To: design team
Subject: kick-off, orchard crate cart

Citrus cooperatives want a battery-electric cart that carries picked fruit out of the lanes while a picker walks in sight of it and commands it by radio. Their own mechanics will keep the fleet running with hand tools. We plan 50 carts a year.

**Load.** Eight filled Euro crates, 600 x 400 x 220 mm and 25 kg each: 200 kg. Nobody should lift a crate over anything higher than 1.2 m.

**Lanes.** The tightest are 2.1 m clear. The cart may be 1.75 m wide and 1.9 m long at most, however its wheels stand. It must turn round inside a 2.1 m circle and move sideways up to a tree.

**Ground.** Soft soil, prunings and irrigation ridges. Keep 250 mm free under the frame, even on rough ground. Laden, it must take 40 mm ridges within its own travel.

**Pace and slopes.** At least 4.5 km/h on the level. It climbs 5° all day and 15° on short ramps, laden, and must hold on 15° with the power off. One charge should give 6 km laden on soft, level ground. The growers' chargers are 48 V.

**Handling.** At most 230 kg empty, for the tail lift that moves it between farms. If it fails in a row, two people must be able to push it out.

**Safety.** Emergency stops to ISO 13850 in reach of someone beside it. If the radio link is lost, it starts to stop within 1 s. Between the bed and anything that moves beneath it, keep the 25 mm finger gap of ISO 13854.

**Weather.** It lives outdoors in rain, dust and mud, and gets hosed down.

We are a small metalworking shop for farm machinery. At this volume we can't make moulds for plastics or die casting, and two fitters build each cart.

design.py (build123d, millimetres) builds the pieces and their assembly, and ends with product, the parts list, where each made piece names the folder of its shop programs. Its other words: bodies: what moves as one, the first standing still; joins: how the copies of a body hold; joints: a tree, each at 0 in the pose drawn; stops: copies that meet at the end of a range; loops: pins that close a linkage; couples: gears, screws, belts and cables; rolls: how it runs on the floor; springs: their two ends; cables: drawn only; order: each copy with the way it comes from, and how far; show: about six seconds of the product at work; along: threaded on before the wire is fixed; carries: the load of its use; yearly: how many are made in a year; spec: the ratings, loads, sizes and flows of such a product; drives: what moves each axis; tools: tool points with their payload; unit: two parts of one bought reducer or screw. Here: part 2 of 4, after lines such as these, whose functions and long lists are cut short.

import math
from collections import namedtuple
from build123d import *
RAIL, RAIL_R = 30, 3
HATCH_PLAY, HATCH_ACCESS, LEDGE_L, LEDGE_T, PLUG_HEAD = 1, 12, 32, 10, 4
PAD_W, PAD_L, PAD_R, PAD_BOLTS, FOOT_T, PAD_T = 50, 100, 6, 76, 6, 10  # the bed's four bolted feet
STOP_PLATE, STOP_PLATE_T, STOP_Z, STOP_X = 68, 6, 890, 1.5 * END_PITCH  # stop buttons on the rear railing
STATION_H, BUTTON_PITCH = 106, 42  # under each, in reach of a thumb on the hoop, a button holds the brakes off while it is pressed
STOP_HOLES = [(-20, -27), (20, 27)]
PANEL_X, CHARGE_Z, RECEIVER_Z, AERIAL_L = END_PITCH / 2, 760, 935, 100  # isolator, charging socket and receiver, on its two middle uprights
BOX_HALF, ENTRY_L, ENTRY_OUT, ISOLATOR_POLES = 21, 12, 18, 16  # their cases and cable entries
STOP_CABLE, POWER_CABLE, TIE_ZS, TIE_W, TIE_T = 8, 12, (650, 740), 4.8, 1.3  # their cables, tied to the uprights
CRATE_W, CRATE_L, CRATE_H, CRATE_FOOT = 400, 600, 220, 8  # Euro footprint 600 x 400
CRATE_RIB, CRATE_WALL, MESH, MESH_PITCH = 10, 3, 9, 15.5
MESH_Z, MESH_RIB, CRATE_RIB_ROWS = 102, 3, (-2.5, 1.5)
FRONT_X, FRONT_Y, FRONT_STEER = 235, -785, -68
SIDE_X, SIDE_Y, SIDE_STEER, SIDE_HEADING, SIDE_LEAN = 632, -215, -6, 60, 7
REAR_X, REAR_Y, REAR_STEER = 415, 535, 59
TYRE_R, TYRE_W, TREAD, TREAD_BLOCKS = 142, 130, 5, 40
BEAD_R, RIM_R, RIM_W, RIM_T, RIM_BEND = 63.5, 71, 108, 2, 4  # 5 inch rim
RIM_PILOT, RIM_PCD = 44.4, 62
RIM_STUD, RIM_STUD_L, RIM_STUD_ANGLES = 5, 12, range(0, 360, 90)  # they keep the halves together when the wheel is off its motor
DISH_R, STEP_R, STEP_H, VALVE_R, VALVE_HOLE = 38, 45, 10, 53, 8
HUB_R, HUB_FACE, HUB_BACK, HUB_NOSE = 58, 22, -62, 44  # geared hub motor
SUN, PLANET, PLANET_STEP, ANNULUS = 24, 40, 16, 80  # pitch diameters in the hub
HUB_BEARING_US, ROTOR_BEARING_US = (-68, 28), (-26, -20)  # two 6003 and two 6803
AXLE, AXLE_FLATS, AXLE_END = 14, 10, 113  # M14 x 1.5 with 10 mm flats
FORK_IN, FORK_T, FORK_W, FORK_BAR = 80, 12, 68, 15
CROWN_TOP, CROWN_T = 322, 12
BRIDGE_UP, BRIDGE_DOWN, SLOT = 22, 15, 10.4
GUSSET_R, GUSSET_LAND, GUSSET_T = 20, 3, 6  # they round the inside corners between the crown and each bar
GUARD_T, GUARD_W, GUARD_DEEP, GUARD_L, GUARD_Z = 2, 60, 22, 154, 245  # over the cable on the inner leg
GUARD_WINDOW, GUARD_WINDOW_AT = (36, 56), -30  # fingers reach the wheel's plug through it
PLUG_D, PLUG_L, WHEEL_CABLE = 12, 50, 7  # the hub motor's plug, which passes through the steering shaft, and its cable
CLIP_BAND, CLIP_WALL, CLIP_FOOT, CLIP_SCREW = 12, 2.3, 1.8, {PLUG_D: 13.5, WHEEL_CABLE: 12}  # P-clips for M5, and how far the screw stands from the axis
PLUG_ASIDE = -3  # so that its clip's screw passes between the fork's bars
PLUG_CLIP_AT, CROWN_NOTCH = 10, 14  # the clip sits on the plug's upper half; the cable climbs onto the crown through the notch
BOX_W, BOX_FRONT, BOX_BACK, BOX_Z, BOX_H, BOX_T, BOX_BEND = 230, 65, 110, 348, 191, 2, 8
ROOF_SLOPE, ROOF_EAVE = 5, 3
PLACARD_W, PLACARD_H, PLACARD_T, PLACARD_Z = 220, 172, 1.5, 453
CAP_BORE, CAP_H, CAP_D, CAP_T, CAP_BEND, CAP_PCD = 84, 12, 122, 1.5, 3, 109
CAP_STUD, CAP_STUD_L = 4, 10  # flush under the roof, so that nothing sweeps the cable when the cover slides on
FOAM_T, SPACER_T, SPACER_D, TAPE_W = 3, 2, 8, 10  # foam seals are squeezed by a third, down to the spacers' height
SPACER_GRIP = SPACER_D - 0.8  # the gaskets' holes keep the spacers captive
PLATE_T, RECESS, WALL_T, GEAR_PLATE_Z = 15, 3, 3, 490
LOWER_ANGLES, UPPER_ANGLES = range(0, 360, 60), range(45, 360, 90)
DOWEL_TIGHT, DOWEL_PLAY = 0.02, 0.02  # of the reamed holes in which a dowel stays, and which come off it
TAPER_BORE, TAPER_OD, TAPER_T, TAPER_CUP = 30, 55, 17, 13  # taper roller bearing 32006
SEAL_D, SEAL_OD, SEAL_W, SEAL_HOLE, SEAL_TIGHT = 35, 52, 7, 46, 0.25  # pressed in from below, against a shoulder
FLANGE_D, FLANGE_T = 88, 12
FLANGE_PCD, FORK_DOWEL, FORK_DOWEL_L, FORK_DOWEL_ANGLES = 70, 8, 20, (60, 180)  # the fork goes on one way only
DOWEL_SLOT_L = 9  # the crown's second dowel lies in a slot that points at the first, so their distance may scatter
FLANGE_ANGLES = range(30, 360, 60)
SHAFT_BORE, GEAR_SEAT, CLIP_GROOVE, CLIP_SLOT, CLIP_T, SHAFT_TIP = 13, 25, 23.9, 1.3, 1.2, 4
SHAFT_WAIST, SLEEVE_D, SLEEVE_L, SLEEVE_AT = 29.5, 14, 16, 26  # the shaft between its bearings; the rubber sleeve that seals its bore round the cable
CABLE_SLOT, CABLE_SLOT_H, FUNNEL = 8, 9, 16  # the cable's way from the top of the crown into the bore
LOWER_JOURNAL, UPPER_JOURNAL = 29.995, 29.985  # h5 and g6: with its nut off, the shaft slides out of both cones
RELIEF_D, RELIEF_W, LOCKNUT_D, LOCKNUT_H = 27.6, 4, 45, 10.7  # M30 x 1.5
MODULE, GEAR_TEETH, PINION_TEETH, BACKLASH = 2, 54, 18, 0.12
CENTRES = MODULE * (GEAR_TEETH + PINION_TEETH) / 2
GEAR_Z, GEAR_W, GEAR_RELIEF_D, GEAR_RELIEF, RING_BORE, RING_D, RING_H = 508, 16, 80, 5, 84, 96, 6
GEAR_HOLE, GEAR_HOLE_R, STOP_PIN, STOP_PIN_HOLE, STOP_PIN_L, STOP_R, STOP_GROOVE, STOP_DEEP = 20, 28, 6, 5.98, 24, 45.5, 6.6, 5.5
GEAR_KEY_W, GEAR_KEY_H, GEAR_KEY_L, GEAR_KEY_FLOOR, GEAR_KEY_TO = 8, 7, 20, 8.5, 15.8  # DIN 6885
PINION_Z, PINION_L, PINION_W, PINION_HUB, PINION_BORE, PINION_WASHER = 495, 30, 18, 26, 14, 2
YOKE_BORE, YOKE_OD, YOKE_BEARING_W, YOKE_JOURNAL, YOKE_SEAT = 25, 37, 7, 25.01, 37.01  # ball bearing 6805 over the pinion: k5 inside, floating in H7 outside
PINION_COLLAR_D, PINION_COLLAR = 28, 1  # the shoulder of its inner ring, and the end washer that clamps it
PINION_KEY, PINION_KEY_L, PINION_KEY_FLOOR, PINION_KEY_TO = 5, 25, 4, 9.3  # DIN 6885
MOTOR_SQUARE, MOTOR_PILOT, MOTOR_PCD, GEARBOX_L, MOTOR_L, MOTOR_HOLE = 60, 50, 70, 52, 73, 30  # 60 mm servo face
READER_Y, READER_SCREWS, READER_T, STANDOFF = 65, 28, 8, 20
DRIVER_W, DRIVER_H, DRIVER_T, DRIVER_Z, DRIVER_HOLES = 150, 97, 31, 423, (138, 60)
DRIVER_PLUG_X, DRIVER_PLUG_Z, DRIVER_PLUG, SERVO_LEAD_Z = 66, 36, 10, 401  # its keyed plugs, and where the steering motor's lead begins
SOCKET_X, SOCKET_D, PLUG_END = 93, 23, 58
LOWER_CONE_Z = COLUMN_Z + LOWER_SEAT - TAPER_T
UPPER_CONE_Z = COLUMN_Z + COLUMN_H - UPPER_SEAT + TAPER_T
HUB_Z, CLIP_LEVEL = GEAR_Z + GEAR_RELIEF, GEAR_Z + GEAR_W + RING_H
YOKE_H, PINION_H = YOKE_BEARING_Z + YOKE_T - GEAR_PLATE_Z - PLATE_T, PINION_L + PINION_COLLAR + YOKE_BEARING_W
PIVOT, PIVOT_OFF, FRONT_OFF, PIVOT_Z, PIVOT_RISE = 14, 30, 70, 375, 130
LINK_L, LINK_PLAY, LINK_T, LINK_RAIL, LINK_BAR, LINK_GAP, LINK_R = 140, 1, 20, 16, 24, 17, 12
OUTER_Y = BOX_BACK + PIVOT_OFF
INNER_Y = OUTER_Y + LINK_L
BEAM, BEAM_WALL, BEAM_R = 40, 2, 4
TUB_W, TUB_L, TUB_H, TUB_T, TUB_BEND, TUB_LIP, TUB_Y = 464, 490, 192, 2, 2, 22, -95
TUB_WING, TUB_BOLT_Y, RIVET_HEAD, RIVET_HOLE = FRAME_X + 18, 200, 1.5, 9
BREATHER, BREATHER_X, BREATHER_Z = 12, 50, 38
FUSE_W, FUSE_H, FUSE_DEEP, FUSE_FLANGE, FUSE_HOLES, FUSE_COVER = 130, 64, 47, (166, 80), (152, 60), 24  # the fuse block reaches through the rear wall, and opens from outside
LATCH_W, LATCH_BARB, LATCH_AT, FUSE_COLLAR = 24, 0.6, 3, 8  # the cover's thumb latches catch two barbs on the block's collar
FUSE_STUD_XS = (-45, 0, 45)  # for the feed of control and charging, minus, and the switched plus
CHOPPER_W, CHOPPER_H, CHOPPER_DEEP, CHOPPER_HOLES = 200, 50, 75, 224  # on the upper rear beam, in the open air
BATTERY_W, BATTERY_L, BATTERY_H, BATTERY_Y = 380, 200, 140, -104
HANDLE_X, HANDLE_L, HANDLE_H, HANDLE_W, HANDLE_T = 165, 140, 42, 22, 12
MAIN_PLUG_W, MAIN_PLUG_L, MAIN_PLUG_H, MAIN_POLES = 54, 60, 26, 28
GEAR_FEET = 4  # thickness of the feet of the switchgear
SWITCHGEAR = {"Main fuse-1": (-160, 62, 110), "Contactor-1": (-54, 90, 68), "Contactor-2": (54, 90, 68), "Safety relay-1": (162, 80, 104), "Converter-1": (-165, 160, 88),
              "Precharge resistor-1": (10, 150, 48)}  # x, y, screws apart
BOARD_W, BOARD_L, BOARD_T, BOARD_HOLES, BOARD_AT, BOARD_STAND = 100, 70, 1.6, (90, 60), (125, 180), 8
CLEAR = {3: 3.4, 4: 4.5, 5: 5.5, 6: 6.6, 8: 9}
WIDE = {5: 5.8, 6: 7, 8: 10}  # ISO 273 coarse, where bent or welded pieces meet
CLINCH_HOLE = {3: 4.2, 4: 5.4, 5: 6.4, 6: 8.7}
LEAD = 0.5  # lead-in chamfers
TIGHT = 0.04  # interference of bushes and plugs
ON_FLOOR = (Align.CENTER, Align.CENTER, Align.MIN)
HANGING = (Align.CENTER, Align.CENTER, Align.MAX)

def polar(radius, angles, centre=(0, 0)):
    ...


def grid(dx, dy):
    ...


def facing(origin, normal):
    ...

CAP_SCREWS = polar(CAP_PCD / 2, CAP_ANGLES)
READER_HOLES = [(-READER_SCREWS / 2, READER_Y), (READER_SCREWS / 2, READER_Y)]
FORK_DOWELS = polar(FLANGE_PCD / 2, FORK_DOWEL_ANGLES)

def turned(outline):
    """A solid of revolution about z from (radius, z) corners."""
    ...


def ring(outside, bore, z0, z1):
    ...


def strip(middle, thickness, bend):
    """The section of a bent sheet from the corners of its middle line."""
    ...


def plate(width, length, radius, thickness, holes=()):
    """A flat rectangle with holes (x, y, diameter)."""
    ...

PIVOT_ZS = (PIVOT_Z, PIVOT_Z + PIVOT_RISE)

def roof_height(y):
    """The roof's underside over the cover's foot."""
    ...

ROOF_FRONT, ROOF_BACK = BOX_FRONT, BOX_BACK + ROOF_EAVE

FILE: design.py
def make_roof():
    with BuildPart() as part:
        with BuildSketch() as outline:
            with Locations((0, (ROOF_BACK - ROOF_FRONT) / 2)):
                Rectangle(BOX_W, ROOF_BACK + ROOF_FRONT)
            fillet(outline.vertices().group_by(Axis.Y)[0], BOX_BEND + BOX_T)
            fillet(outline.vertices().group_by(Axis.Y)[-1], BOX_T)
            Circle(CAP_BORE / 2, mode=Mode.SUBTRACT)
            with Locations(*CAP_SCREWS):
                Circle(CAP_STUD / 2, mode=Mode.SUBTRACT)
        extrude(amount=BOX_T)
    return part.part


def make_cover_tape():
    """One strip, up one side of the cover, under the roof and down the other."""
    inside, front, foot = BOX_W / 2 - BOX_T, BOX_BACK - TAPE_W, PLATE_T + 0.5
    with BuildPart() as part:
        for less, mode in ((0, Mode.ADD), (FOAM_T, Mode.SUBTRACT)):
            with BuildSketch(Plane.YZ):
                Polygon((front, foot), (BOX_BACK, foot), (BOX_BACK, roof_height(BOX_BACK) - less), (front, roof_height(front) - less), align=None)
            extrude(amount=inside - less, both=True, mode=mode)
    return part.part


def make_cap_gasket():
    with BuildPart() as part:
        with BuildSketch():
            Circle(CAP_D / 2)
            Circle(CAP_BORE / 2 + CAP_T, mode=Mode.SUBTRACT)
            with Locations(*CAP_SCREWS):
                Circle(SPACER_GRIP / 2, mode=Mode.SUBTRACT)
        extrude(amount=FOAM_T)
    return part.part


def make_name_plate():
    return plate(PLACARD_W, PLACARD_H, 3, PLACARD_T)


def spun(middle, thickness, bend, holes):
    """A spun shell about z from the corners of its middle line; holes (x, y, z, diameter)."""
    section = strip(middle, thickness, bend)
    with BuildPart() as part:
        with BuildSketch(Plane.XZ):
            add(section)
        revolve(axis=Axis.Z)
        for x, y, z, d in holes:
            with Locations((x, y, z)):
                Cylinder(d / 2, 1.5 * thickness, mode=Mode.SUBTRACT)
    return part.part


CAP_LINE = [(0, -CAP_T / 2), (CAP_BORE / 2 + CAP_T / 2, -CAP_T / 2), (CAP_BORE / 2 + CAP_T / 2, CAP_H - CAP_T / 2), (CAP_D / 2, CAP_H - CAP_T / 2)]
CAP_HOLES = [(*p, CAP_H - CAP_T / 2, CLEAR[4]) for p in CAP_SCREWS]


def make_cap():
    return spun(CAP_LINE, CAP_T, CAP_BEND, CAP_HOLES)


# Stations along the steering shaft, from the face of its flange
SEAL_END, THREAD_START, THREAD_END = LOWER_CONE_Z - CROWN_TOP, UPPER_CONE_Z - CROWN_TOP, HUB_Z - CROWN_TOP
GROOVE_START = CLIP_LEVEL - CROWN_TOP
SHAFT_L = GROOVE_START + SHAFT_TIP
KEY_START = GROOVE_START - GEAR_KEY_L
SEAT_R, THREAD_R, JOURNAL_R, UPPER_R = GEAR_SEAT / 2 - 0.01, TAPER_BORE / 2, LOWER_JOURNAL / 2, UPPER_JOURNAL / 2
SHAFT_STEM = [(SEAT_R - LEAD, SHAFT_L), (SEAT_R, SHAFT_L - LEAD), (SEAT_R, THREAD_END), (THREAD_R - 1, THREAD_END), (THREAD_R, THREAD_END - 1),
              (THREAD_R, THREAD_START - 1), (UPPER_R, THREAD_START - RELIEF_W + 1), (JOURNAL_R, SEAL_END), (SEAL_D / 2 - 0.5, SEAL_END), (SEAL_D / 2, SEAL_END - 1.5), (SEAL_D / 2, FLANGE_T + 2),
              (SEAL_D / 2 + 2, FLANGE_T), (FLANGE_D / 2 - LEAD, FLANGE_T), (FLANGE_D / 2, FLANGE_T - LEAD)]
SHAFT_FOOT = [(FLANGE_D / 2, LEAD), (FLANGE_D / 2 - LEAD, 0)]
SHAFT_FUNNEL = [(SHAFT_BORE / 2 + FUNNEL, 0), (SHAFT_BORE / 2, FUNNEL)]
WAIST_START, WAIST_END = SEAL_END + TAPER_T + 2, THREAD_START - TAPER_T - 2
SHAFT_MIDDLE = [(UPPER_R, WAIST_END), (SHAFT_WAIST / 2, WAIST_END - 1), (SHAFT_WAIST / 2, WAIST_START + 1), (JOURNAL_R, WAIST_START)]
SHAFT_GROOVES = [(RELIEF_D, THREAD_START - RELIEF_W, THREAD_START), (CLIP_GROOVE, GROOVE_START, GROOVE_START + CLIP_SLOT)]
MOUTH, SHOULDER_R = 1.5, 1  # the chamfer of the bore's upper end; the radius under the lower bearing


def make_steering_shaft():
    r = SHAFT_BORE / 2
    grooves = [ring(2 * TAPER_BORE, *groove) for groove in SHAFT_GROOVES]
    with BuildPart() as part:
        with BuildSketch(Plane.XZ) as outline:
            Polygon(*SHAFT_STEM[:7], *SHAFT_MIDDLE, *SHAFT_STEM[7:], *SHAFT_FOOT, *SHAFT_FUNNEL, (r, SHAFT_L - MOUTH), (r + MOUTH, SHAFT_L), align=None)
            fillet(outline.vertices().sort_by_distance((JOURNAL_R, SEAL_END))[0], SHOULDER_R)
        revolve(axis=Axis.Z)
        add(grooves, mode=Mode.SUBTRACT)
        with BuildSketch(Plane.YZ.offset(GEAR_KEY_FLOOR)):
            with Locations((0, KEY_START + GEAR_KEY_L)):
                SlotCenterToCenter(2 * GEAR_KEY_L, GEAR_KEY_W, rotation=90)
        extrude(amount=GEAR_KEY_H, mode=Mode.SUBTRACT)
        with BuildSketch(Plane.YZ):  # the cable's slot
            SlotOverall(2 * CABLE_SLOT_H, CABLE_SLOT, rotation=90)
        extrude(amount=FLANGE_D, mode=Mode.SUBTRACT)
        with Locations(*polar(FLANGE_PCD / 2, FLANGE_ANGLES)):
            Hole(4)
        with Locations(*FORK_DOWELS):
            Hole((FORK_DOWEL - DOWEL_TIGHT) / 2)
    return part.part


def teeth(count):
    """The outline of a 20 degree involute spur gear with a tooth on +x."""
    pitch = MODULE * count / 2
    base, root, tip = pitch * math.cos(math.radians(20)), pitch - 1.25 * MODULE, pitch + MODULE
    involute = lambda r: math.tan(math.acos(min(base / r, 1))) - math.acos(min(base / r, 1))
    half = lambda r: math.degrees((math.pi * MODULE - BACKLASH * 2) / (4 * pitch) + involute(pitch) - involute(r))
    start = max(base, root)
    radii = [start + (tip - start) * (k / 4) ** 1.5 for k in range(5)]
    at = lambda r, a: polar(r, [a])[0]
    with BuildSketch() as outline:
        with BuildLine():
            for middle in (360 * k / count for k in range(count)):
                for side in (-1, 1):
                    Spline(*[at(r, middle + side * half(r)) for r in radii])
                    if start > root:
                        Line(at(root, middle + side * half(start)), at(start, middle + side * half(start)))
                Line(at(tip, middle - half(tip)), at(tip, middle + half(tip)))
                Line(at(root, middle + half(start)), at(root, middle + 360 / count - half(start)))
        make_face()
    return outline.sketch


GEAR_H = GEAR_W + RING_H
GEAR_HOLES = polar(GEAR_HOLE_R, FLANGE_ANGLES)
STOP_PIN_HOLES = polar(STOP_R, (0, 180, SIDE_HEADING, 180 - SIDE_HEADING))  # the pin goes in the one that makes straight ahead the middle of its leg's range
BOSS_R = RING_BORE / 2 - 0.02


def make_steering_gear():
    outline, r = teeth(GEAR_TEETH), GEAR_SEAT / 2
    boss = turned([(0, GEAR_W), (BOSS_R, GEAR_W), (BOSS_R, GEAR_H - LEAD), (BOSS_R - LEAD, GEAR_H), (0, GEAR_H)])
    bore = turned([(0, 0), (GEAR_RELIEF_D / 2, 0), (GEAR_RELIEF_D / 2, GEAR_RELIEF), (r + LEAD, GEAR_RELIEF), (r, GEAR_RELIEF + LEAD), (r, GEAR_H), (0, GEAR_H)])
    with BuildPart() as part:
        extrude(outline, amount=GEAR_W, dir=(0, 0, 1))
        add(boss)
        add(bore, mode=Mode.SUBTRACT)
        Box(GEAR_KEY_TO, GEAR_KEY_W, GEAR_H, align=(Align.MIN, Align.CENTER, Align.MIN), mode=Mode.SUBTRACT)
        with Locations(*GEAR_HOLES):
            Hole(GEAR_HOLE / 2)
        with Locations(*STOP_PIN_HOLES):
            Hole(STOP_PIN_HOLE / 2)
    return part.part


PINION_FOOT = [(PINION_HUB / 2 - LEAD, 0), (PINION_HUB / 2, LEAD), (PINION_HUB / 2, PINION_L - PINION_W)]
PINION_NECK = [(YOKE_JOURNAL / 2 - LEAD, PINION_H), (YOKE_JOURNAL / 2, PINION_H - LEAD), (YOKE_JOURNAL / 2, PINION_L + PINION_COLLAR), (PINION_COLLAR_D / 2, PINION_L + PINION_COLLAR),
               (PINION_COLLAR_D / 2, PINION_L)]


def make_pinion():
    outline, r = teeth(PINION_TEETH), PINION_BORE / 2
    hub = turned([(0, 0), *PINION_FOOT, *reversed(PINION_NECK), (0, PINION_H)])
    bore = turned([(0, 0), (r + LEAD, 0), (r, LEAD), (r, PINION_H), (0, PINION_H)])
    with BuildPart() as part:
        with BuildSketch(Plane.XY.offset(PINION_L - PINION_W)):
            add(outline)
        extrude(amount=PINION_W, dir=(0, 0, 1))
        add(hub)
        add(bore, mode=Mode.SUBTRACT)
        Box(PINION_KEY_TO, PINION_KEY, PINION_H, align=(Align.MIN, Align.CENTER, Align.MIN), mode=Mode.SUBTRACT)
    return part.part


# ================= Fork and rim
CROWN_L, WINDOW = 2 * (FORK_IN + FORK_T), FORK_W - 2 * FORK_BAR
LEG_H = CROWN_TOP - TYRE_R
GUARD_CLIP_SCREW = (PLUG_ASIDE + CLIP_SCREW[PLUG_D], PLUG_CLIP_AT)
DOWEL_SEAT, DOWEL_SLOT_ANGLE = FORK_DOWEL + DOWEL_PLAY, sum(FORK_DOWEL_ANGLES) / 2 - 90


def make_fork_crown():
    """The cable's side is +x, as on the shaft."""
    with BuildPart() as part:
        with BuildSketch():
            Rectangle(2 * FORK_IN, FORK_W)
            Rectangle(CROWN_L, WINDOW - 0.6)  # tongues between the bars of the legs
            Circle(FLANGE_D / 2 + 2)
            with Locations((CROWN_L / 2, 0)):
                SlotOverall(2 * (FORK_T + 2), CROWN_NOTCH, mode=Mode.SUBTRACT)
            with Locations(*polar(FLANGE_PCD / 2, FLANGE_ANGLES)):
                Circle(CLEAR[8] / 2, mode=Mode.SUBTRACT)
            with Locations(FORK_DOWELS[0]):
                Circle(DOWEL_SEAT / 2, mode=Mode.SUBTRACT)
            with Locations(FORK_DOWELS[1]):
                SlotOverall(DOWEL_SLOT_L, DOWEL_SEAT, rotation=DOWEL_SLOT_ANGLE, mode=Mode.SUBTRACT)
        extrude(amount=CROWN_T)
    return part.part


def make_fork_leg():
    with BuildSketch() as seat:
        Circle(AXLE / 2)
        Rectangle(SLOT, AXLE, mode=Mode.INTERSECT)
        Rectangle(SLOT, BRIDGE_DOWN, align=(Align.CENTER, Align.MAX))
    with BuildPart() as part:
        with BuildSketch() as outline:
            with Locations((0, -BRIDGE_DOWN)):
                Rectangle(FORK_W, LEG_H + BRIDGE_DOWN, align=(Align.CENTER, Align.MIN))
            fillet(outline.vertices().group_by(Axis.Y)[0], 6)
            with Locations((0, BRIDGE_UP)):
                RectangleRounded(WINDOW, 2 * LEG_H, 6, align=(Align.CENTER, Align.MIN), mode=Mode.SUBTRACT)
            add(seat.sketch, mode=Mode.SUBTRACT)
            chamfer([v for v in outline.vertices().group_by(Axis.Y)[0] if abs(v.X) < SLOT], 1)
        extrude(amount=FORK_T)
    return part.part


def make_fork_gusset():
    size = GUSSET_R + GUSSET_LAND
    with BuildPart() as part:
        with BuildSketch() as outline:
            Rectangle(size, size, align=(Align.MIN, Align.MIN))
            chamfer(outline.vertices().sort_by_distance((0, 0))[0], GUSSET_LAND)  # clears the seam in the corner
            with Locations((size, size)):
                Circle(GUSSET_R, mode=Mode.SUBTRACT)
        extrude(amount=GUSSET_T)
    return part.part


def guard_window():
    with BuildSketch() as window:
        with Locations((0, GUARD_WINDOW_AT)):
            RectangleRounded(*GUARD_WINDOW, PAD_R)
    return window.sketch


def make_cable_guard():
    x, window = (GUARD_W - GUARD_T) / 2, guard_window()
    section = strip([(-x, GUARD_DEEP), (-x, GUARD_T / 2), (x, GUARD_T / 2), (x, GUARD_DEEP)], GUARD_T, GUARD_T)
    with BuildPart() as part:
        with BuildSketch(Plane.XZ):
            add(section)
        extrude(amount=GUARD_L / 2, both=True)
        extrude(window, amount=GUARD_T, mode=Mode.SUBTRACT)
        with Locations(GUARD_CLIP_SCREW):
            Hole(CLINCH_HOLE[5] / 2)
    return part.part


RIM_MID = BEAD_R - RIM_T / 2
INNER_DEEP, OUTER_DEEP = RIM_W / 2 + HUB_FACE + RIM_T / 2, RIM_W / 2 - HUB_FACE - 1.5 * RIM_T
INNER_RIM_LINE = [(RIM_PILOT / 2, -RIM_T / 2), (RIM_MID, -RIM_T / 2), (RIM_MID, INNER_DEEP), (RIM_R, INNER_DEEP)]
OUTER_RIM_LINE = [(RIM_PILOT / 2, -RIM_T / 2), (DISH_R, -RIM_T / 2), (STEP_R, STEP_H - RIM_T / 2), (RIM_MID, STEP_H - RIM_T / 2), (RIM_MID, OUTER_DEEP), (RIM_R, OUTER_DEEP)]
RIM_BOLTS = polar(RIM_PCD / 2, UPPER_ANGLES)
RIM_STUDS = polar(RIM_PCD / 2, RIM_STUD_ANGLES)
INNER_RIM_HOLES = [(*p, -RIM_T / 2, CLEAR[6]) for p in RIM_BOLTS] + [(*p, -RIM_T / 2, RIM_STUD) for p in RIM_STUDS]
OUTER_RIM_HOLES = [(*p, -RIM_T / 2, CLEAR[6]) for p in RIM_BOLTS] + [(*p, -RIM_T / 2, CLEAR[RIM_STUD]) for p in RIM_STUDS] + [(VALVE_R, 0, STEP_H - RIM_T / 2, VALVE_HOLE)]


def make_inner_rim():
    return spun(INNER_RIM_LINE, RIM_T, RIM_BEND, INNER_RIM_HOLES)


def make_outer_rim():
    return spun(OUTER_RIM_LINE, RIM_T, RIM_BEND, OUTER_RIM_HOLES)


# ================= Bought: tyre and hub motor, along z
def make_tyre():
    crown, w, bead, seat = TYRE_R - TREAD, TYRE_W / 2, RIM_W / 2, BEAD_R - 0.2  # the bead is stretched onto the rim
    on_crown = lambda radius, u: (math.sqrt(radius**2 - u**2), u)
    rows = [(-47, -34), (-30.5, -18), (-14.5, -1.75), (1.75, 14.5), (18, 30.5), (34, 47)]
    rows = [[on_crown(crown - 1, a), on_crown(TYRE_R, a), on_crown(TYRE_R, b), on_crown(crown - 1, b)] for a, b in rows]
    shoulder = [on_crown(crown - 2, 50), on_crown(TYRE_R, 50.5), (128, 60), (116, 64.5), (114, 60)]
    rows = [[(r, -u) for r, u in shoulder], *rows, shoulder]
    pitch, blocks = 360 / TREAD_BLOCKS, []
    for k, row in enumerate(rows):
        with BuildPart() as block:
            with BuildSketch(Plane.XZ.rotated((0, 0, pitch * (k % 2 / 2 - 0.37)))):
                Polygon(*row, align=None)
            revolve(axis=Axis.Z, revolution_arc=0.74 * pitch)
        blocks += [block.part.rotate(Axis.Z, pitch * n) for n in range(TREAD_BLOCKS)]
    with BuildPart() as part:
        with BuildSketch(Plane.XZ):
            with BuildLine():
                for s in (-1, 1):
                    Polyline((76, s * (bead - 7)), (68, s * (bead - 13)), (seat, s * (bead - 13)), (seat, s * (bead - 4.5)), (BEAD_R + 4.5, s * bead), (RIM_R + 1, s * bead))
                    ThreePointArc((RIM_R + 1, s * bead), (100, s * w), on_crown(crown, s * 56))
                    ThreePointArc((76, s * (bead - 7)), (100, s * (w - 4.5)), on_crown(crown - 5, s * 53))
                for radius, u in ((crown, 56), (crown - 5, 53)):
                    ThreePointArc(on_crown(radius, -u), (radius, 0), on_crown(radius, u))
            make_face()
        revolve(axis=Axis.Z)
        add(blocks)
    return part.part


def make_inner_tube():
    foot = HUB_FACE + RIM_T + STEP_H / 2
    with BuildPart() as part:
        with BuildSketch(Plane.XZ):
            for wall, mode in ((0, Mode.ADD), (1.2, Mode.SUBTRACT)):
                with Locations((95, 0)):
                    RectangleRounded(62 - 2 * wall, 104 - 2 * wall, 22 - wall, mode=mode)
        revolve(axis=Axis.Z)
        with Locations((VALVE_R, 0, foot)):  # bent valve with its cap
            Cylinder(3.5, 11.6, rotation=(0, 90, 0), align=ON_FLOOR)
            Cylinder(3.6, 8, align=(Align.CENTER, Align.CENTER, Align.CENTER))
            Cylinder(3.6, 32, align=ON_FLOOR)
    return part.part


PLANET_PINS = polar((SUN + PLANET) / 2, (0, 120, 240))
STATOR_BORE, STATOR_R, STATOR_U, STATOR_L, STATOR_SLOTS = 32, 46, -43, 22, 18


def make_hub_axle():
    r, shoulder = AXLE / 2, ROTOR_BEARING_US[0]
    body = turned([(0, -AXLE_END), (r - 1, -AXLE_END), (r, 1 - AXLE_END), (r, -FORK_IN), (8.5, -FORK_IN), (8.5, -58), (10, -58), (10, -50),
                   (STATOR_BORE, -50), (STATOR_BORE, -21), (29, -21), (29, -46), (10, -46), (10, shoulder - 0.5), (9.5, shoulder), (8.5, shoulder), (8.5, 7.5), (38, 7.5), (38, 11.5),
                   (10, 11.5), (10, 28), (8.5, 28), (8.5, FORK_IN), (r, FORK_IN), (r, AXLE_END - 1), (r - 1, AXLE_END), (0, AXLE_END)])
    with BuildPart() as part:
        add(body)
        with Locations(*[(*p, 7.5) for p in PLANET_PINS]):
            Cylinder(4, 18, align=HANGING)
        with Locations(*[(0, y, z) for y, z in grid(AXLE_FLATS + AXLE, FORK_IN + AXLE_END)]):
            Box(AXLE, AXLE, AXLE_END - FORK_IN, mode=Mode.SUBTRACT)
    return part.part


def make_hub_stator():
    with BuildPart() as part:
        with BuildSketch(Plane.XY.offset(STATOR_U)):
            Circle(STATOR_BORE + 3)
            with PolarLocations(39, STATOR_SLOTS):
                Rectangle(11, 5)
            with PolarLocations(STATOR_R - 1.4, STATOR_SLOTS):
                Rectangle(2, 12)
            Circle(STATOR_BORE, mode=Mode.SUBTRACT)
        extrude(amount=STATOR_L)
    return part.part


def make_hub_windings():
    with BuildPart() as part:
        with Locations((0, 0, STATOR_U + STATOR_L / 2)):
            with PolarLocations(39.3, STATOR_SLOTS):
                Box(8.4, 12.8, STATOR_L + 9)
                Box(9, 5, STATOR_L, mode=Mode.SUBTRACT)
    return part.part


def make_hall_board():
    with BuildPart() as part:
        with BuildSketch(Plane.XZ):
            with Locations((35, -50.8)):
                Rectangle(20, 1.6)
        revolve(axis=Axis.Z, revolution_arc=140)
        with Locations(*[Rot(0, 0, a) * Pos(44.6, 0, -47.5) for a in (30, 70, 110)]):
            Box(1.6, 2.4, 7)
    return part.part


def make_hub_rotor():
    hub = ROTOR_BEARING_US[0]
    cup = turned([(9, -14.5), (12, -14.5), (12, -15), (13, -15), (13, hub), (15, hub), (15, -15), (49.5, -15), (49.5, -44), (53, -44), (53, -12), (SUN / 2, -12), (SUN / 2, -2.5), (9, -2.5)])
    with BuildPart() as part:
        add(cup)
        with Locations((0, 0, STATOR_U + STATOR_L / 2)):
            with PolarLocations(STATOR_R + 2.2, 20):  # magnets
                Box(3.2, 13, STATOR_L)
    return part.part


def make_hub_planet():
    return turned([(4, -10.5), (PLANET / 2 - 0.1, -10.5), (PLANET / 2 - 0.1, -2.5), (PLANET_STEP / 2 - 0.1, -2.5), (PLANET_STEP / 2 - 0.1, 7.5), (4, 7.5)])


def make_hub_ring_gear():
    return ring(109, ANNULUS, -1.5, 7)


def make_hub_brake():
    return turned([(10, -46), (27, -46), (27, -22), (22, -22), (22, -21), (27, -21), (27, -15.1), (15.3, -15.1), (15.3, -26.5), (10, -26.5)])


def make_hub_shell():
    body = turned([(54.5, -56), (HUB_R, -56), (HUB_R, HUB_FACE - 2), (HUB_R - 2, HUB_FACE), (HUB_NOSE / 2, HUB_FACE), (HUB_NOSE / 2, 40), (HUB_NOSE / 2 - 4, 44), (9, 44), (9, 39), (15, 39),
                   (15, 38), (17.5, 38), (17.5, 28), (15, 28), (15, 13), (40, 13), (44, 16), (52, 16), (54.5, 13)])
    with BuildPart() as part:
        add(body)
        with Locations(*[(*p, HUB_FACE) for p in RIM_BOLTS]):
            Cylinder(3, 9, align=HANGING, mode=Mode.SUBTRACT)
    return part.part


def make_hub_cover():
    body = turned([(9, -70), (21, -70), (25, HUB_BACK), (HUB_R - 1, HUB_BACK), (HUB_R, HUB_BACK + 1), (HUB_R, -56), (54.5, -56), (54.5, -53), (51, -53), (51, -58), (17.5, -58), (17.5, -68),
                   (15, -68), (15, -68.6), (9, -68.6)])
    with BuildPart() as part:
        add(body)
        with Locations((0, 0, HUB_BACK)):
            with PolarLocations(53, 6):  # screw heads
                Cylinder(3, 2, align=HANGING)
    return part.part


Bearing = namedtuple("Bearing", "bore outside width ball")
HUB_BEARING, ROTOR_BEARING = Bearing(17, 35, 10, 4.4), Bearing(17, 26, 5, 2.4)


def inner_ring(bearing):
    pitch = (bearing.bore + bearing.outside) / 4
    race = ring(2 * pitch - 0.8 * bearing.ball, bearing.bore, 0, bearing.width)
    with BuildPart() as part:
        add(race)
        with Locations((0, 0, bearing.width / 2)):
            with PolarLocations(pitch, 10):
                Sphere(bearing.ball / 2)
    return part.part


def outer_ring(bearing):
    """With its two seals."""
    pitch, r, seal = (bearing.bore + bearing.outside) / 4, bearing.outside / 2, bearing.width / 10
    lip, track = pitch - 0.4 * bearing.ball + 0.1, pitch + bearing.ball / 2 + 0.03
    return turned([(lip, 0), (r, 0), (r, bearing.width), (lip, bearing.width), (lip, bearing.width - seal), (track, bearing.width - seal), (track, seal), (lip, seal)])


def make_tab_washer():
    with BuildSketch() as hole:
        Circle(AXLE / 2 + 0.1)
        Rectangle(AXLE + 1, AXLE_FLATS + 0.1, mode=Mode.INTERSECT)
    with BuildPart() as part:
        with BuildSketch():
            Circle(14)
            add(hole.sketch, mode=Mode.SUBTRACT)
        extrude(amount=2.5)
        with Locations((10.5, 0, 0)):
            Box(3, AXLE_FLATS - 0.2, 4, align=HANGING)
    return part.part


def make_wheel_plug():
    r, half = PLUG_D / 2, PLUG_L / 2
    return turned([(0, -half), (4.5, -half), (r, 8 - half), (r, half - 8), (4.5, half), (0, half)])


def p_clip(d):
    """Band and rubber lining are drawn as one"""
    with BuildPart() as part:
        with BuildSketch(Plane.XZ):
            with Locations((0, d / 2 + CLIP_WALL)):
                Circle(d / 2 + CLIP_WALL - 0.3)
            Rectangle(CLIP_SCREW[d] + CLIP_BAND / 2, CLIP_FOOT, align=(Align.MIN, Align.MIN))
            with Locations((0, d / 2 + CLIP_WALL)):
                Circle(d / 2, mode=Mode.SUBTRACT)
        extrude(amount=CLIP_BAND / 2, both=True)
        with Locations((CLIP_SCREW[d], 0)):
            Hole(2.65)
    return part.part


def make_cable_sleeve():
    r = SLEEVE_D / 2
    return turned([(WHEEL_CABLE / 2, 0), (r, 0), (r, SLEEVE_L - 2), (r - 1, SLEEVE_L), (WHEEL_CABLE / 2, SLEEVE_L)])


def make_cable_guide():
    r, wall = SHAFT_BORE / 2, 0.7
    return turned([(r - wall, -5), (r + TIGHT / 2, -5), (r + TIGHT / 2, -MOUTH), (r + MOUTH, 0), (r + 4, 0), (r + 4, wall), (r + MOUTH - 0.3, wall), (r - wall, 0.3 - MOUTH)])


# ================= Bought: steering parts
def make_taper_cup():
    return turned([(22.07, 0), (TAPER_OD / 2 - 1, 0), (TAPER_OD / 2, 1), (TAPER_OD / 2, TAPER_CUP), (25.8, TAPER_CUP)])


def make_taper_cone():
    """Rollers and cage are drawn as the ring that they sweep"""
    r = TAPER_BORE / 2
    return turned([(r, 0), (17.8, 0), (17.8, 2.9), (22.5, 1.7), (25.7, 12.8), (21.6, 13.8), (21.6, TAPER_T), (r + 1, TAPER_T), (r, TAPER_T - 1)])


YOKE_RACE = 28.8  # over the inner ring


def make_yoke_bearing_inner():
    return ring(YOKE_RACE, YOKE_BORE, 0, YOKE_BEARING_W)


def make_yoke_bearing_outer():
    """Balls and seals are drawn with it"""
    r, seal, lip, w, sunk = YOKE_OD / 2, YOKE_OD / 2 - 1.8, YOKE_RACE / 2 + 0.05, YOKE_BEARING_W, 0.3
    return turned([(lip, sunk), (seal, sunk), (seal, 0), (r, 0), (r, w), (seal, w), (seal, w - sunk), (lip, w - sunk)])


def make_shaft_seal():
    r, out = SEAL_D / 2, (SEAL_OD + SEAL_TIGHT) / 2
    return turned([(r, 0.3), (r + 1.5, 0), (out, 0), (out, SEAL_W - 0.7), (out - 0.6, SEAL_W), (out - 2.2, SEAL_W), (out - 2.2, 2), (r + 2.2, 2), (r + 2.5, 6.2), (r + 1.6, 6.6), (r, 5), (r + 1.4, 2), (r, 0.8)])

def make_locknut():
    body = turned([(TAPER_BORE / 2, 0), (19, 0), (LOCKNUT_D / 2, 2), (LOCKNUT_D / 2, 7), (19, 7), (18.5, LOCKNUT_H), (TAPER_BORE / 2, LOCKNUT_H)])
    with BuildPart() as part:
        add(body)
        with PolarLocations(LOCKNUT_D / 2, 4):
            Box(4, 5, 2 * LOCKNUT_H, mode=Mode.SUBTRACT)
    return part.part


def make_circlip():
    r = CLIP_GROOVE / 2
    with BuildPart() as part:
        with BuildSketch():
            with Locations((-0.6, 0)):
                Circle(r + 2.4)
            with Locations((r + 1, 0)):
                RectangleRounded(6, 17, 1)
            Circle(r, mode=Mode.SUBTRACT)
            with Locations((r, 0)):
                Rectangle(10, 8.4, mode=Mode.SUBTRACT)
            with Locations((r + 1.8, -6.3), (r + 1.8, 6.3)):
                Circle(1, mode=Mode.SUBTRACT)
        extrude(amount=CLIP_T)
    return part.part


def make_gear_key():
    with BuildPart() as part:
        Box(GEAR_KEY_L, GEAR_KEY_W, GEAR_KEY_H, align=ON_FLOOR)
        chamfer(part.edges().filter_by(Axis.X), 0.3)
    return part.part


def make_pinion_key():
    with BuildPart() as part:
        with BuildSketch():
            SlotOverall(PINION_KEY_L, PINION_KEY)
        extrude(amount=PINION_KEY)
    return part.part


def dowel_pin(d, length):
    """Its lead goes in first, at z = 0."""
    r = d / 2
    return turned([(0, 0), (r - d / 20, 0), (r, d / 5), (r, length - 0.5), (r - 0.5, length), (0, length)])


def make_gearbox():
    with BuildPart() as part:
        with BuildSketch():
            RectangleRounded(MOTOR_SQUARE, MOTOR_SQUARE, 3)
        extrude(amount=-12)
        with BuildSketch(Plane.XY.offset(-GEARBOX_L)):
            RectangleRounded(MOTOR_SQUARE, MOTOR_SQUARE, 3)
        extrude(amount=10)
        Cylinder(MOTOR_SQUARE / 2 - 0.5, GEARBOX_L, align=HANGING)
        Cylinder(MOTOR_PILOT / 2, RECESS - 0.5, align=ON_FLOOR)
        chamfer(part.edges().group_by(Axis.Z)[-1], LEAD)
        with Locations((0, 0, -25)):
            Cylinder(8.53, 30, align=ON_FLOOR, mode=Mode.SUBTRACT)
            Cylinder(20.03, 8.1, align=ON_FLOOR, mode=Mode.SUBTRACT)
        with Locations(*polar(MOTOR_PCD / 2, UPPER_ANGLES)):
            Cylinder(2.5, 12, align=HANGING, mode=Mode.SUBTRACT)
    return part.part


def make_servo_motor():
    with BuildPart() as part:
        with BuildSketch(Plane.XY.offset(-GEARBOX_L)) as outline:
            Rectangle(MOTOR_SQUARE, MOTOR_SQUARE)
            chamfer(outline.vertices(), 7)
        extrude(amount=-MOTOR_L)
        with Locations((0, MOTOR_SQUARE / 2, SERVO_LEAD_Z - GEAR_PLATE_Z)):  # its lead for power and encoder leaves upward
            Box(20, 2 * DRIVER_PLUG, 22, align=HANGING)
    return part.part


OUTPUT_STEP = PINION_Z - GEAR_PLATE_Z
OUTPUT_END = OUTPUT_STEP + PINION_L - 0.5
KEYED = Rot(0, 90, 0)  # stands a key along a shaft, its top toward +x


def make_gearbox_output():
    r, key = PINION_BORE / 2 - 0.005, make_pinion_key()
    body = turned([(0, -24.95), (20, -24.95), (20, -16.95), (8.5, -16.95), (8.5, OUTPUT_STEP), (r, OUTPUT_STEP), (r, OUTPUT_END - LEAD), (r - LEAD, OUTPUT_END), (2.5, OUTPUT_END),
                   (2.5, OUTPUT_END - 13), (0, OUTPUT_END - 13)])
    with BuildPart() as part:
        add(body)
        with Locations(Pos(PINION_KEY_FLOOR, 0, OUTPUT_STEP + PINION_L / 2) * KEYED):
            add(key, mode=Mode.SUBTRACT)
    return part.part


def make_encoder_ring():
    return ring(RING_D, RING_BORE, 0, RING_H)


def make_encoder_reader():
    with BuildPart() as part:
        with BuildSketch():
            with Locations((0, RING_D / 2 + 0.3 + 12.5)):
                RectangleRounded(36, 25, 2)
            with Locations(*READER_HOLES):
                Circle(CLEAR[3] / 2, mode=Mode.SUBTRACT)
        extrude(amount=READER_T)
    return part.part


def make_reader_standoff():
    with BuildPart() as part:
        with BuildSketch():
            RegularPolygon(2.75, 6, major_radius=False)
        extrude(amount=STANDOFF)
        Cylinder(1.5, 6, align=HANGING)
        with Locations((0, 0, STANDOFF)):
            Cylinder(1.5, 8, align=HANGING, mode=Mode.SUBTRACT)
    return part.part


def make_servo_driver():
    """Its back lies on y = 0."""
    with BuildPart() as part:
        Box(DRIVER_W, DRIVER_T, DRIVER_H, align=(Align.CENTER, Align.MAX, Align.CENTER))
        with Locations(*[(x, -DRIVER_T, 0) for x in range(-28, 29, 8)]):  # fins
            Box(4, 12, DRIVER_H, mode=Mode.SUBTRACT)
        with Locations(*[(s * DRIVER_PLUG_X, -DRIVER_T / 2, DRIVER_H / 2) for s in (-1, 1)]):  # hub motor and steering motor
            Box(16, 20, DRIVER_PLUG, align=ON_FLOOR)
        with Locations(*[(s * DRIVER_PLUG_X, -DRIVER_T, DRIVER_PLUG_Z) for s in (-1, 1)]):  # supply, from either side
            Box(16, 2 * DRIVER_PLUG, 20)
        with Locations((DRIVER_W / 2, -DRIVER_T / 2, DRIVER_PLUG_Z)):  # ring encoder
            Box(2 * DRIVER_PLUG, 12, 10)
        with Locations(*[facing((x, 0, z), (0, 1, 0)) for x, z in grid(*DRIVER_HOLES)]):
            Cylinder(2, 8, align=HANGING, mode=Mode.SUBTRACT)
    return part.part


def make_socket():
    r = SOCKET_D / 2
    return turned([(0, -16), (r - 1, -16), (r, -15), (r, 0), (r + 3.5, 0), (r + 3.5, 3), (r + 1, 3), (r + 1, 14), (r - 2, 14), (r - 2, 4), (0, 4)])


def make_leg_plug():
    r = SOCKET_D / 2
    return turned([(0, 4), (r - 2, 4), (r - 2, 14), (r + 1, 14), (r + 1, 5), (r + 4, 5), (r + 4, 22), (r + 1, 24), (r + 1, 44), (r - 1, 46), (r - 3, PLUG_END), (0, PLUG_END)])


def make_socket_cap():
    r = SOCKET_D / 2
    return turned([(0, 14), (r + 1, 14), (r + 1, 5), (r + 4, 5), (r + 4, 16), (r + 2, 18), (0, 18)])


# ================= Bought: electrics and crates
def make_battery():
    with BuildPart() as part:
        Box(BATTERY_W, BATTERY_L, BATTERY_H, align=ON_FLOOR)
        fillet(part.edges(), 6)
        with BuildSketch(*[Plane.YZ.offset(s * HANDLE_X) for s in (-1, 1)]):  # handles
            with Locations((0, BATTERY_H)):
                RectangleRounded(HANDLE_L, 2 * HANDLE_H, 1.5 * HANDLE_T)
                RectangleRounded(HANDLE_L - 2 * HANDLE_T, 2 * (HANDLE_H - HANDLE_T), HANDLE_T / 2, mode=Mode.SUBTRACT)
        extrude(amount=HANDLE_W / 2, both=True)
        with Locations((0, 0, BATTERY_H)):  # socket
            Box(MAIN_PLUG_W, MAIN_PLUG_L, MAIN_PLUG_H, align=(Align.CENTER, Align.MAX, Align.MIN))
            Box(MAIN_PLUG_W - 6, MAIN_PLUG_L / 2, MAIN_PLUG_H - 3, align=(Align.CENTER, Align.MAX, Align.MIN), mode=Mode.SUBTRACT)
    return part.part


def make_battery_plug():
    with BuildPart() as part:
        Box(MAIN_PLUG_W, MAIN_PLUG_L, MAIN_PLUG_H, align=(Align.CENTER, Align.MIN, Align.MIN))
        fillet(part.edges().filter_by(Axis.Y), 3)
        Box(MAIN_PLUG_W - 6 + 2 * TIGHT, MAIN_PLUG_L / 2, MAIN_PLUG_H - 3, align=(Align.CENTER, Align.MAX, Align.MIN))  # its sprung contacts grip in the socket
    return part.part


def footed(name, length, width, height, round_body=False, fins=0, studs=()):
    """A piece of switchgear on a foot with two screw holes; studs: x of the terminals on its top."""
    apart = SWITCHGEAR[f"{name}-1"][2]
    with BuildPart() as part:
        with BuildSketch():
            RectangleRounded(apart + 12, min(width, 30), 4)
            with Locations((-apart / 2, 0), (apart / 2, 0)):
                Circle(CLEAR[4] / 2, mode=Mode.SUBTRACT)
        extrude(amount=GEAR_FEET)
        with BuildSketch():
            Circle(width / 2) if round_body else RectangleRounded(length, width, 3)
        extrude(amount=height)
        if fins:
            with Locations((0, 0, height)):
                with GridLocations(length / (fins + 1), 1, fins, 1):
                    Box(length / (2.5 * fins), width, 10, mode=Mode.SUBTRACT)
        for x in studs:
            with Locations((x, 0, height)):
                Cylinder(5, 8, align=ON_FLOOR)
    return part.part


def make_main_fuse():
    return footed("Main fuse", 96, 32, 30, studs=(-32, 32))


def make_safety_relay():
    return footed("Safety relay", 90, 45, 56)


def make_contactor():
    return footed("Contactor", 54, 54, 62, round_body=True, studs=(-14, 14))


def latch_barbs():
    x, z = FUSE_W / 2, GEAR_FEET + LATCH_AT
    with BuildPart() as part:
        with BuildSketch(Plane.XZ):
            Polygon((x - 1, z), (x + LATCH_BARB, z), (x, z + 4 * LATCH_BARB), (x - 1, z + 4 * LATCH_BARB), align=None)
            mirror(about=Plane.YZ)
        extrude(amount=LATCH_W / 2 - 2, both=True)
    return part.part


def make_fuse_block():
    """Its flange lies on z = 0, outside the wall; the fuses stand in the collar, and the terminals are inside the tub."""
    barbs = latch_barbs()
    with BuildPart() as part:
        with BuildSketch():
            RectangleRounded(*FUSE_FLANGE, PAD_R)
            with Locations(*grid(*FUSE_HOLES)):
                Circle(CLEAR[4] / 2, mode=Mode.SUBTRACT)
        extrude(amount=GEAR_FEET)
        with BuildSketch():
            RectangleRounded(FUSE_W, FUSE_H, PAD_R)
        extrude(amount=-FUSE_DEEP)
        with BuildSketch(Plane.XY.offset(GEAR_FEET)):  # collar
            RectangleRounded(FUSE_W - 0.1, FUSE_H - 0.1, PAD_R - 3)
            RectangleRounded(FUSE_W - 6, FUSE_H - 6, 1, mode=Mode.SUBTRACT)
        extrude(amount=FUSE_COLLAR)
        add(barbs)
        with Locations((0, 0, GEAR_FEET)):
            with GridLocations(12, 1, 9, 1):  # fuses
                Box(9, 30, FUSE_COVER / 2, align=ON_FLOOR)
        with Locations(*[(x, FUSE_H / 4, -FUSE_DEEP) for x in FUSE_STUD_XS]):
            Cylinder(5, 8, align=HANGING)
    return part.part


def make_fuse_cover():
    barbs = latch_barbs()
    with BuildPart() as part:
        with BuildSketch(Plane.XY.offset(GEAR_FEET)):
            RectangleRounded(FUSE_W + 6, FUSE_H + 6, PAD_R)
        extrude(amount=FUSE_COVER)
        fillet(part.edges().group_by(Axis.Z)[-1], 3)
        with BuildSketch(Plane.XY.offset(GEAR_FEET)):
            RectangleRounded(FUSE_W, FUSE_H, PAD_R - 3)
        extrude(amount=FUSE_COVER - 3, mode=Mode.SUBTRACT)
        with Locations(*[(s * (FUSE_W / 2 + 3), 0, GEAR_FEET) for s in (-1, 1)]):  # thumb latches
            Box(6, LATCH_W, LATCH_AT, align=ON_FLOOR)
        add(barbs, mode=Mode.SUBTRACT)
    return part.part


def make_brake_chopper():
    """Its back lies on z = 0."""
    with BuildPart() as part:
        with BuildSketch():
            RectangleRounded(CHOPPER_HOLES + 20, BEAM - 10, 4)
            with Locations((-CHOPPER_HOLES / 2, 0), (CHOPPER_HOLES / 2, 0)):
                Circle(WIDE[6] / 2, mode=Mode.SUBTRACT)
        extrude(amount=TUB_T)
        Box(CHOPPER_W, CHOPPER_H, CHOPPER_DEEP, align=ON_FLOOR)
        with Locations((0, 0, CHOPPER_DEEP)):
            with GridLocations(10, 1, 15, 1):  # slots of the guard
                Box(5, CHOPPER_H, CHOPPER_DEEP, mode=Mode.SUBTRACT)
    return part.part


def make_converter():
    return footed("Converter", 74, 74, 32, fins=8)


def make_precharge_resistor():
    return footed("Precharge resistor", 34, 16, 15, fins=4)


def rail_box(width, deep, entries):
    """A sealed case on a foot that fits a stop plate; entries: x of the cables that leave it downward."""
    with BuildPart() as part:
        with BuildSketch():
            RectangleRounded(STOP_PLATE, STOP_PLATE, PAD_R)
            with Locations(*STOP_HOLES):
                Circle(CLEAR[4] / 2, mode=Mode.SUBTRACT)
        extrude(amount=GEAR_FEET)
        with BuildSketch():
            RectangleRounded(width, 2 * BOX_HALF, 5)
        extrude(amount=deep)
        with Locations(*[facing((x, -BOX_HALF, ENTRY_OUT), (0, -1, 0)) for x in entries]):
            Cylinder(POWER_CABLE / 2 + 1.5, ENTRY_L, align=ON_FLOOR)
    return part.part


ISOLATOR_DEEP, CHARGE_DEEP, RECEIVER_W, RECEIVER_DEEP, AERIAL_D = 56, 40, 130, 64, 6.35


def make_receiver():
    case = rail_box(RECEIVER_W, RECEIVER_DEEP, [0])
    with BuildPart() as part:
        add(case)
        with Locations(facing((0, BOX_HALF, ENTRY_OUT), (0, 1, 0))):  # SMA socket
            Cylinder(AERIAL_D / 2, 8, align=ON_FLOOR)
    return part.part


def make_charging_socket():
    case, r = rail_box(50, CHARGE_DEEP, [0]), SOCKET_D / 2
    nose = turned([(0, 0), (r + 3.5, 0), (r + 3.5, 3), (r + 1, 3), (r + 1, 14), (r - 2, 14), (r - 2, 4), (0, 4)])
    with BuildPart() as part:
        add(case)
        with Locations((0, 0, CHARGE_DEEP)):
            add(nose)
    return part.part


def make_isolator():
    return rail_box(STOP_PLATE, ISOLATOR_DEEP, [-ISOLATOR_POLES / 2, ISOLATOR_POLES / 2])


def make_front_stop():
    return rail_box(50, 53, [0])  # as deep as a rear station, under the same button


def make_isolator_knob():
    with BuildPart() as part:
        with Locations((0, 0, ISOLATOR_DEEP)):
            Cylinder(18, 6, align=ON_FLOOR)
            Box(50, 10, 20, align=ON_FLOOR)
        fillet(part.edges().group_by(Axis.Z)[-1], 3)
    return part.part


def make_aerial():
    return turned([(0, 8), (AERIAL_D / 2, 8), (AERIAL_D / 2, 0), (5.5, 0), (5.5, 14), (4.5, 18), (4, AERIAL_L - 2), (2.5, AERIAL_L), (0, AERIAL_L)])


def make_gland():
    dome = turned([(6, -8), (9.3, -8), (10, -7.3), (10, 0), (12.5, 0), (12.5, 1), (11.9, 1), (11.9, 19), (10.5, 24), (7.5, 27), (6, 27)])
    with BuildPart() as part:
        add(dome)
        for z, h in ((1, 5.5), (7.5, 10)):
            with BuildSketch(Plane.XY.offset(z)):
                RegularPolygon(12.5, 6, major_radius=False)
                Circle(6, mode=Mode.SUBTRACT)
            extrude(amount=h)
    return part.part


def make_breather():
    r = BREATHER / 2
    body = turned([(0, -10), (r - 0.7, -10), (r, -9.3), (r, 0), (7.5, 0), (7.5, 6), (6, 7.5), (0, 7.5)])
    with BuildPart() as part:
        add(body)
        with BuildSketch():
            RegularPolygon(8.5, 6, major_radius=False)
        extrude(amount=3.5)
    return part.part


STATION_ENTRY, STATION_LINK = facing((0, -STATION_H / 2, 14), (0, -1, 0)), facing((0, STATION_H / 2, 14), (0, 1, 0))  # for the tub's cable, and for the front stop's


def make_stop_base():
    with BuildPart() as part:
        with BuildSketch():
            RectangleRounded(68, STATION_H, 5)
        extrude(amount=27)
        with BuildSketch(Plane.XY.offset(2.5)):
            RectangleRounded(63, STATION_H - 5, 3)
        extrude(amount=27, mode=Mode.SUBTRACT)
        with Locations(*STOP_HOLES):
            Hole(CLEAR[4] / 2)
        with Locations(STATION_ENTRY, STATION_LINK):
            Cylinder(10, 6, mode=Mode.SUBTRACT)
    return part.part


def make_stop_lid():
    with BuildPart() as part:
        with BuildSketch(Plane.XY.offset(27)):
            RectangleRounded(68, STATION_H, 5)
        extrude(amount=26)
        fillet(part.edges().group_by(Axis.Z)[-1], 2)
        with Locations(*[(*p, 53) for p in grid(55, STATION_H - 13)]):  # sunk lid screws
            Hole(3, 1.5)
        with Locations(*[(0, s * BUTTON_PITCH / 2, 27) for s in (-1, 1)]):  # contact blocks
            Box(30, 36, 18, align=HANGING)
    return part.part


def make_stop_button():
    return turned([(0, 53), (14.5, 53), (14.5, 64), (9, 64), (9, 73), (20, 73), (20, 83), (17, 89), (11, 92), (0, 92)])


def make_release_button():
    return turned([(0, 53), (14.5, 53), (14.5, 63), (13.5, 64), (12, 64), (12, 62), (0, 62.5)])


def cable_tie(d, across):
    """Closed round an upright and the cables behind it, d thick; across: the width that it lies on."""
    half, behind = RAIL / 2, RAIL / 2 + d
    with BuildSketch() as bundle:
        Polygon((-half, -half), (half, -half), (half, half), (across / 2, behind), (-across / 2, behind), (-half, half), align=None)
        fillet(bundle.vertices().group_by(Axis.Y)[0], RAIL_R)
    with BuildPart() as part:
        with BuildSketch():
            offset(bundle.sketch, amount=TIE_T)
            add(bundle.sketch, mode=Mode.SUBTRACT)
        extrude(amount=TIE_W / 2, both=True)
        with Locations((half, 0)):
            Box(5.6, 8, 7.9, align=(Align.MIN, Align.CENTER, Align.CENTER))
    return part.part


def make_crate():
    w, l, top = CRATE_W - 2 * CRATE_RIB, CRATE_L - 2 * CRATE_RIB, CRATE_FOOT + CRATE_H
    with BuildPart() as part:
        with BuildSketch(Plane.XY.offset(CRATE_FOOT)):
            RectangleRounded(w, l, 8)
        extrude(amount=CRATE_H)
        with BuildSketch(*[Plane.XY.offset(z) for z in (CRATE_FOOT, top - 22, top - 4)]):  # rims
            RectangleRounded(CRATE_W, CRATE_L, 16)
        extrude(amount=4)
        with BuildSketch(*[Plane.XY.offset(CRATE_FOOT + MESH_Z + row * MESH_PITCH) for row in CRATE_RIB_ROWS]):  # ribs: deep round the corners, low across the ends' mesh
            RectangleRounded(CRATE_W, CRATE_L, 16)
            Rectangle(CRATE_W - 80, CRATE_L, mode=Mode.SUBTRACT)
            Rectangle(CRATE_W, CRATE_L - 80, mode=Mode.SUBTRACT)
            Rectangle(CRATE_W - 80, l + 2 * MESH_RIB)
        extrude(amount=1.5, both=True)
        with BuildSketch(Plane.XY.offset(CRATE_FOOT)):  # posts beside the mesh
            with GridLocations(CRATE_W - 80, 1, 2, 1):
                Rectangle(3, CRATE_L - 2)
            with GridLocations(1, CRATE_L - 80, 1, 2):
                Rectangle(CRATE_W - 2, 3)
        extrude(amount=CRATE_H)
        with BuildSketch(Plane.XY.offset(top - 20)):  # webs between the two upper rims
            with GridLocations(64, 1, 4, 1):
                Rectangle(3, CRATE_L - 2)
            with GridLocations(1, 65, 1, 7):
                Rectangle(CRATE_W - 2, 3)
        extrude(amount=18)
        with BuildSketch():  # the foot sits in the crate below
            RectangleRounded(w - 2 * CRATE_WALL - 2, l - 2 * CRATE_WALL - 2, 6)
        extrude(amount=CRATE_FOOT)
        with BuildSketch(Plane.XY.offset(CRATE_FOOT + CRATE_WALL)):
            RectangleRounded(w - 2 * CRATE_WALL, l - 2 * CRATE_WALL, 5)
        extrude(amount=CRATE_H, mode=Mode.SUBTRACT)
        with BuildSketch(Plane.XY.offset(CRATE_WALL)):
            RectangleRounded(w - 4 * CRATE_WALL - 2, l - 4 * CRATE_WALL - 2, 4)
        extrude(amount=CRATE_H, mode=Mode.SUBTRACT)
        with Locations(Plane.XZ * Pos(0, CRATE_FOOT + MESH_Z)):
            with GridLocations(MESH_PITCH, MESH_PITCH, 20, 11):
                Box(MESH, MESH, CRATE_L, mode=Mode.SUBTRACT)
        with Locations(Plane.YZ * Pos(0, CRATE_FOOT + MESH_Z)):  # slots in the long sides
            with GridLocations(1.5 * MESH_PITCH, 58, 21, 3):
                Box(MESH + 3, 48, CRATE_W, mode=Mode.SUBTRACT)
    return part.part


# ================= Bought: fasteners
def socketed(outline, key, top):
    body = turned(outline)
    with BuildPart() as part:
        add(body)
        with BuildSketch(Plane.XY.offset(top)):
            RegularPolygon(key / 2, 6, major_radius=False)
        extrude(amount=-0.55 * top, mode=Mode.SUBTRACT)
    return part.part


def shank(d, length):
    return [(0, -length), (d / 2 - 0.4, -length), (d / 2, 0.4 - length), (d / 2, 0)]


def cap_screw(d, length):
    head, key = {3: (5.5, 2.5), 4: (7, 3), 5: (8.5, 4), 6: (10, 5), 8: (13, 6), 10: (16, 8)}[d]
    return socketed([*shank(d, length), (head / 2, 0), (head / 2, 0.9 * d), (head / 2 - 0.1 * d, d), (0, d)], key, d)


def button_screw(d, length):
    head, key = {4: (7.6, 2.5), 5: (9.5, 3), 6: (10.5, 4)}[d]
    return socketed([*shank(d, length), (head / 2, 0), (head / 2, 0.1 * d), (0.4 * head, 0.35 * d), (0.25 * head, 0.55 * d), (0, 0.55 * d)], key, 0.55 * d)


def hex_nut(d, flats, height, collar=0):
    with BuildPart() as part:
        with BuildSketch():
            RegularPolygon(flats / 2, 6, major_radius=False)
        extrude(amount=height)
        if collar:
            Cylinder(0.45 * flats, height + collar, align=ON_FLOOR)
        Hole(d / 2)
    return part.part


def make_clinch_nut():
    return turned([(2.5, -0.9), (CLINCH_HOLE[5] / 2, -0.9), (CLINCH_HOLE[5] / 2, 0), (4.35, 0), (4.35, 2), (2.5, 2)])


BLIND_DEPTH = {3: 6, 4: 6, 6: 8}  # threads of the closed clinch fasteners, which keep the tub tight


def blind_nut(d):
    body, shank_r, deep = {4: 7.9, 6: 11}[d] / 2, CLINCH_HOLE[d] / 2, BLIND_DEPTH[d]
    return turned([(d / 2, -0.9), (shank_r, -0.9), (shank_r, 0), (body, 0), (body, 2), (d / 2 + 1, 2.5), (d / 2 + 1, deep), (d / 2, deep + 1), (0, deep + 1), (0, deep), (d / 2, deep)])


def make_board_standoff():
    r, floor = CLINCH_HOLE[3] / 2, BOARD_STAND - BLIND_DEPTH[3]
    return turned([(0, 0), (r, 0), (r, BOARD_STAND), (1.5, BOARD_STAND), (1.5, floor), (0, floor)])


def make_rivet_nut():
    r = RIVET_HOLE / 2
    return turned([(3, -14), (r - 0.4, -14), (r, -13.6), (r, 0), (6.5, 0), (6.5, RIVET_HEAD), (3.1, RIVET_HEAD), (3.1, -7.5), (3, -7.5)])


def tube_plug(width, height, wall, radius):
    with BuildPart() as part:
        with BuildSketch():
            RectangleRounded(width, height, radius)
        extrude(amount=PLUG_HEAD)
        fillet(part.edges().group_by(Axis.Z)[-1], 2)
        with BuildSketch():
            RectangleRounded(width - 2 * wall + TIGHT, height - 2 * wall + TIGHT, radius - wall)
            RectangleRounded(width - 2 * wall - 5, height - 2 * wall - 5, 1, mode=Mode.SUBTRACT)
        extrude(amount=-13)
    return part.part


def clinch_stud(d, length):
    r, lead = d / 2, 0.12 * d
    return turned([(0, 0), (r, 0), (r, length - lead), (r - lead, length), (0, length)])


# ================= Where things stand
Leg = namedtuple("Leg", "name hand steer mount frame shaft fork hub pinion shock pin spring")


def place_leg(name, hand, x, y, heading, lean, steer):
    mount = Pos(hand * x, y) * Rot(0, 0, hand * heading)
    frame = mount * Pos(0, 0, TYRE_R) * Rot(-lean, 0, 0) * Pos(0, 0, -TYRE_R)
    ahead = 90 - 90 * hand - hand * heading  # the fork's angle in its head when the wheel points straight ahead
    fork = frame * Rot(0, 0, ahead + hand * steer)
    shaft = fork * Rot(0, 0, 180)
    pinion = frame * Pos(CENTRES, 0) * Rot(0, 0, (180 - hand * steer * GEAR_TEETH) / PINION_TEETH)
    shock = frame * Pos(0, OUTER_Y, PIVOT_Z) * Rot(-math.degrees(math.atan2(LINK_L, PIVOT_RISE)), 0, 0)
    return Leg(f"{name} {'right' if hand > 0 else 'left'}", hand, hand * steer, mount, frame, shaft, fork, fork * Pos(0, 0, TYRE_R) * Rot(0, 90, 0), pinion, shock,
               shaft * Rot(0, 0, -ahead) * Pos(STOP_R, 0), "Rear spring" if name == "rear" else "Spring")


LEGS = [place_leg(name, hand, *rest) for name, *rest in (("front", FRONT_X, FRONT_Y, 0, 0, FRONT_STEER), ("side", SIDE_X, SIDE_Y, SIDE_HEADING, SIDE_LEAN, SIDE_STEER),
                                                          ("rear", REAR_X, REAR_Y, 180, 0, REAR_STEER)) for hand in (-1, 1)]
FRONT_LEGS, SIDE_LEGS, REAR_LEGS = LEGS[:2], LEGS[2:4], LEGS[4:]
LINKS = [Pos(0, OUTER_Y + LINK_L / 2, z) * Rot(0, 0, turn) for z, turn in zip(PIVOT_ZS, (0, 180))]
PIVOTS = [(y, z) for y in (OUTER_Y, INNER_Y) for z in PIVOT_ZS]
FACING_BACK, FACING_FRONT = Location(Plane((0, 0, 0), (-1, 0, 0), (0, 1, 0))), Location(Plane.XZ)
ROOF = Pos(0, 0, BOX_Z + roof_height(0)) * Rot(ROOF_SLOPE, 0, 0)
GUARD = Pos(-FORK_IN - FORK_T - GUARD_DEEP, 0, GUARD_Z) * Location(Plane.YZ)
GUSSETS = [Location(Plane((x, y, CROWN_TOP - CROWN_T), (-x, 0, 0), (0, -x, 0))) * Pos(0, 0, -GUSSET_T / 2) for x, y in grid(2 * FORK_IN, FORK_W - FORK_BAR)]
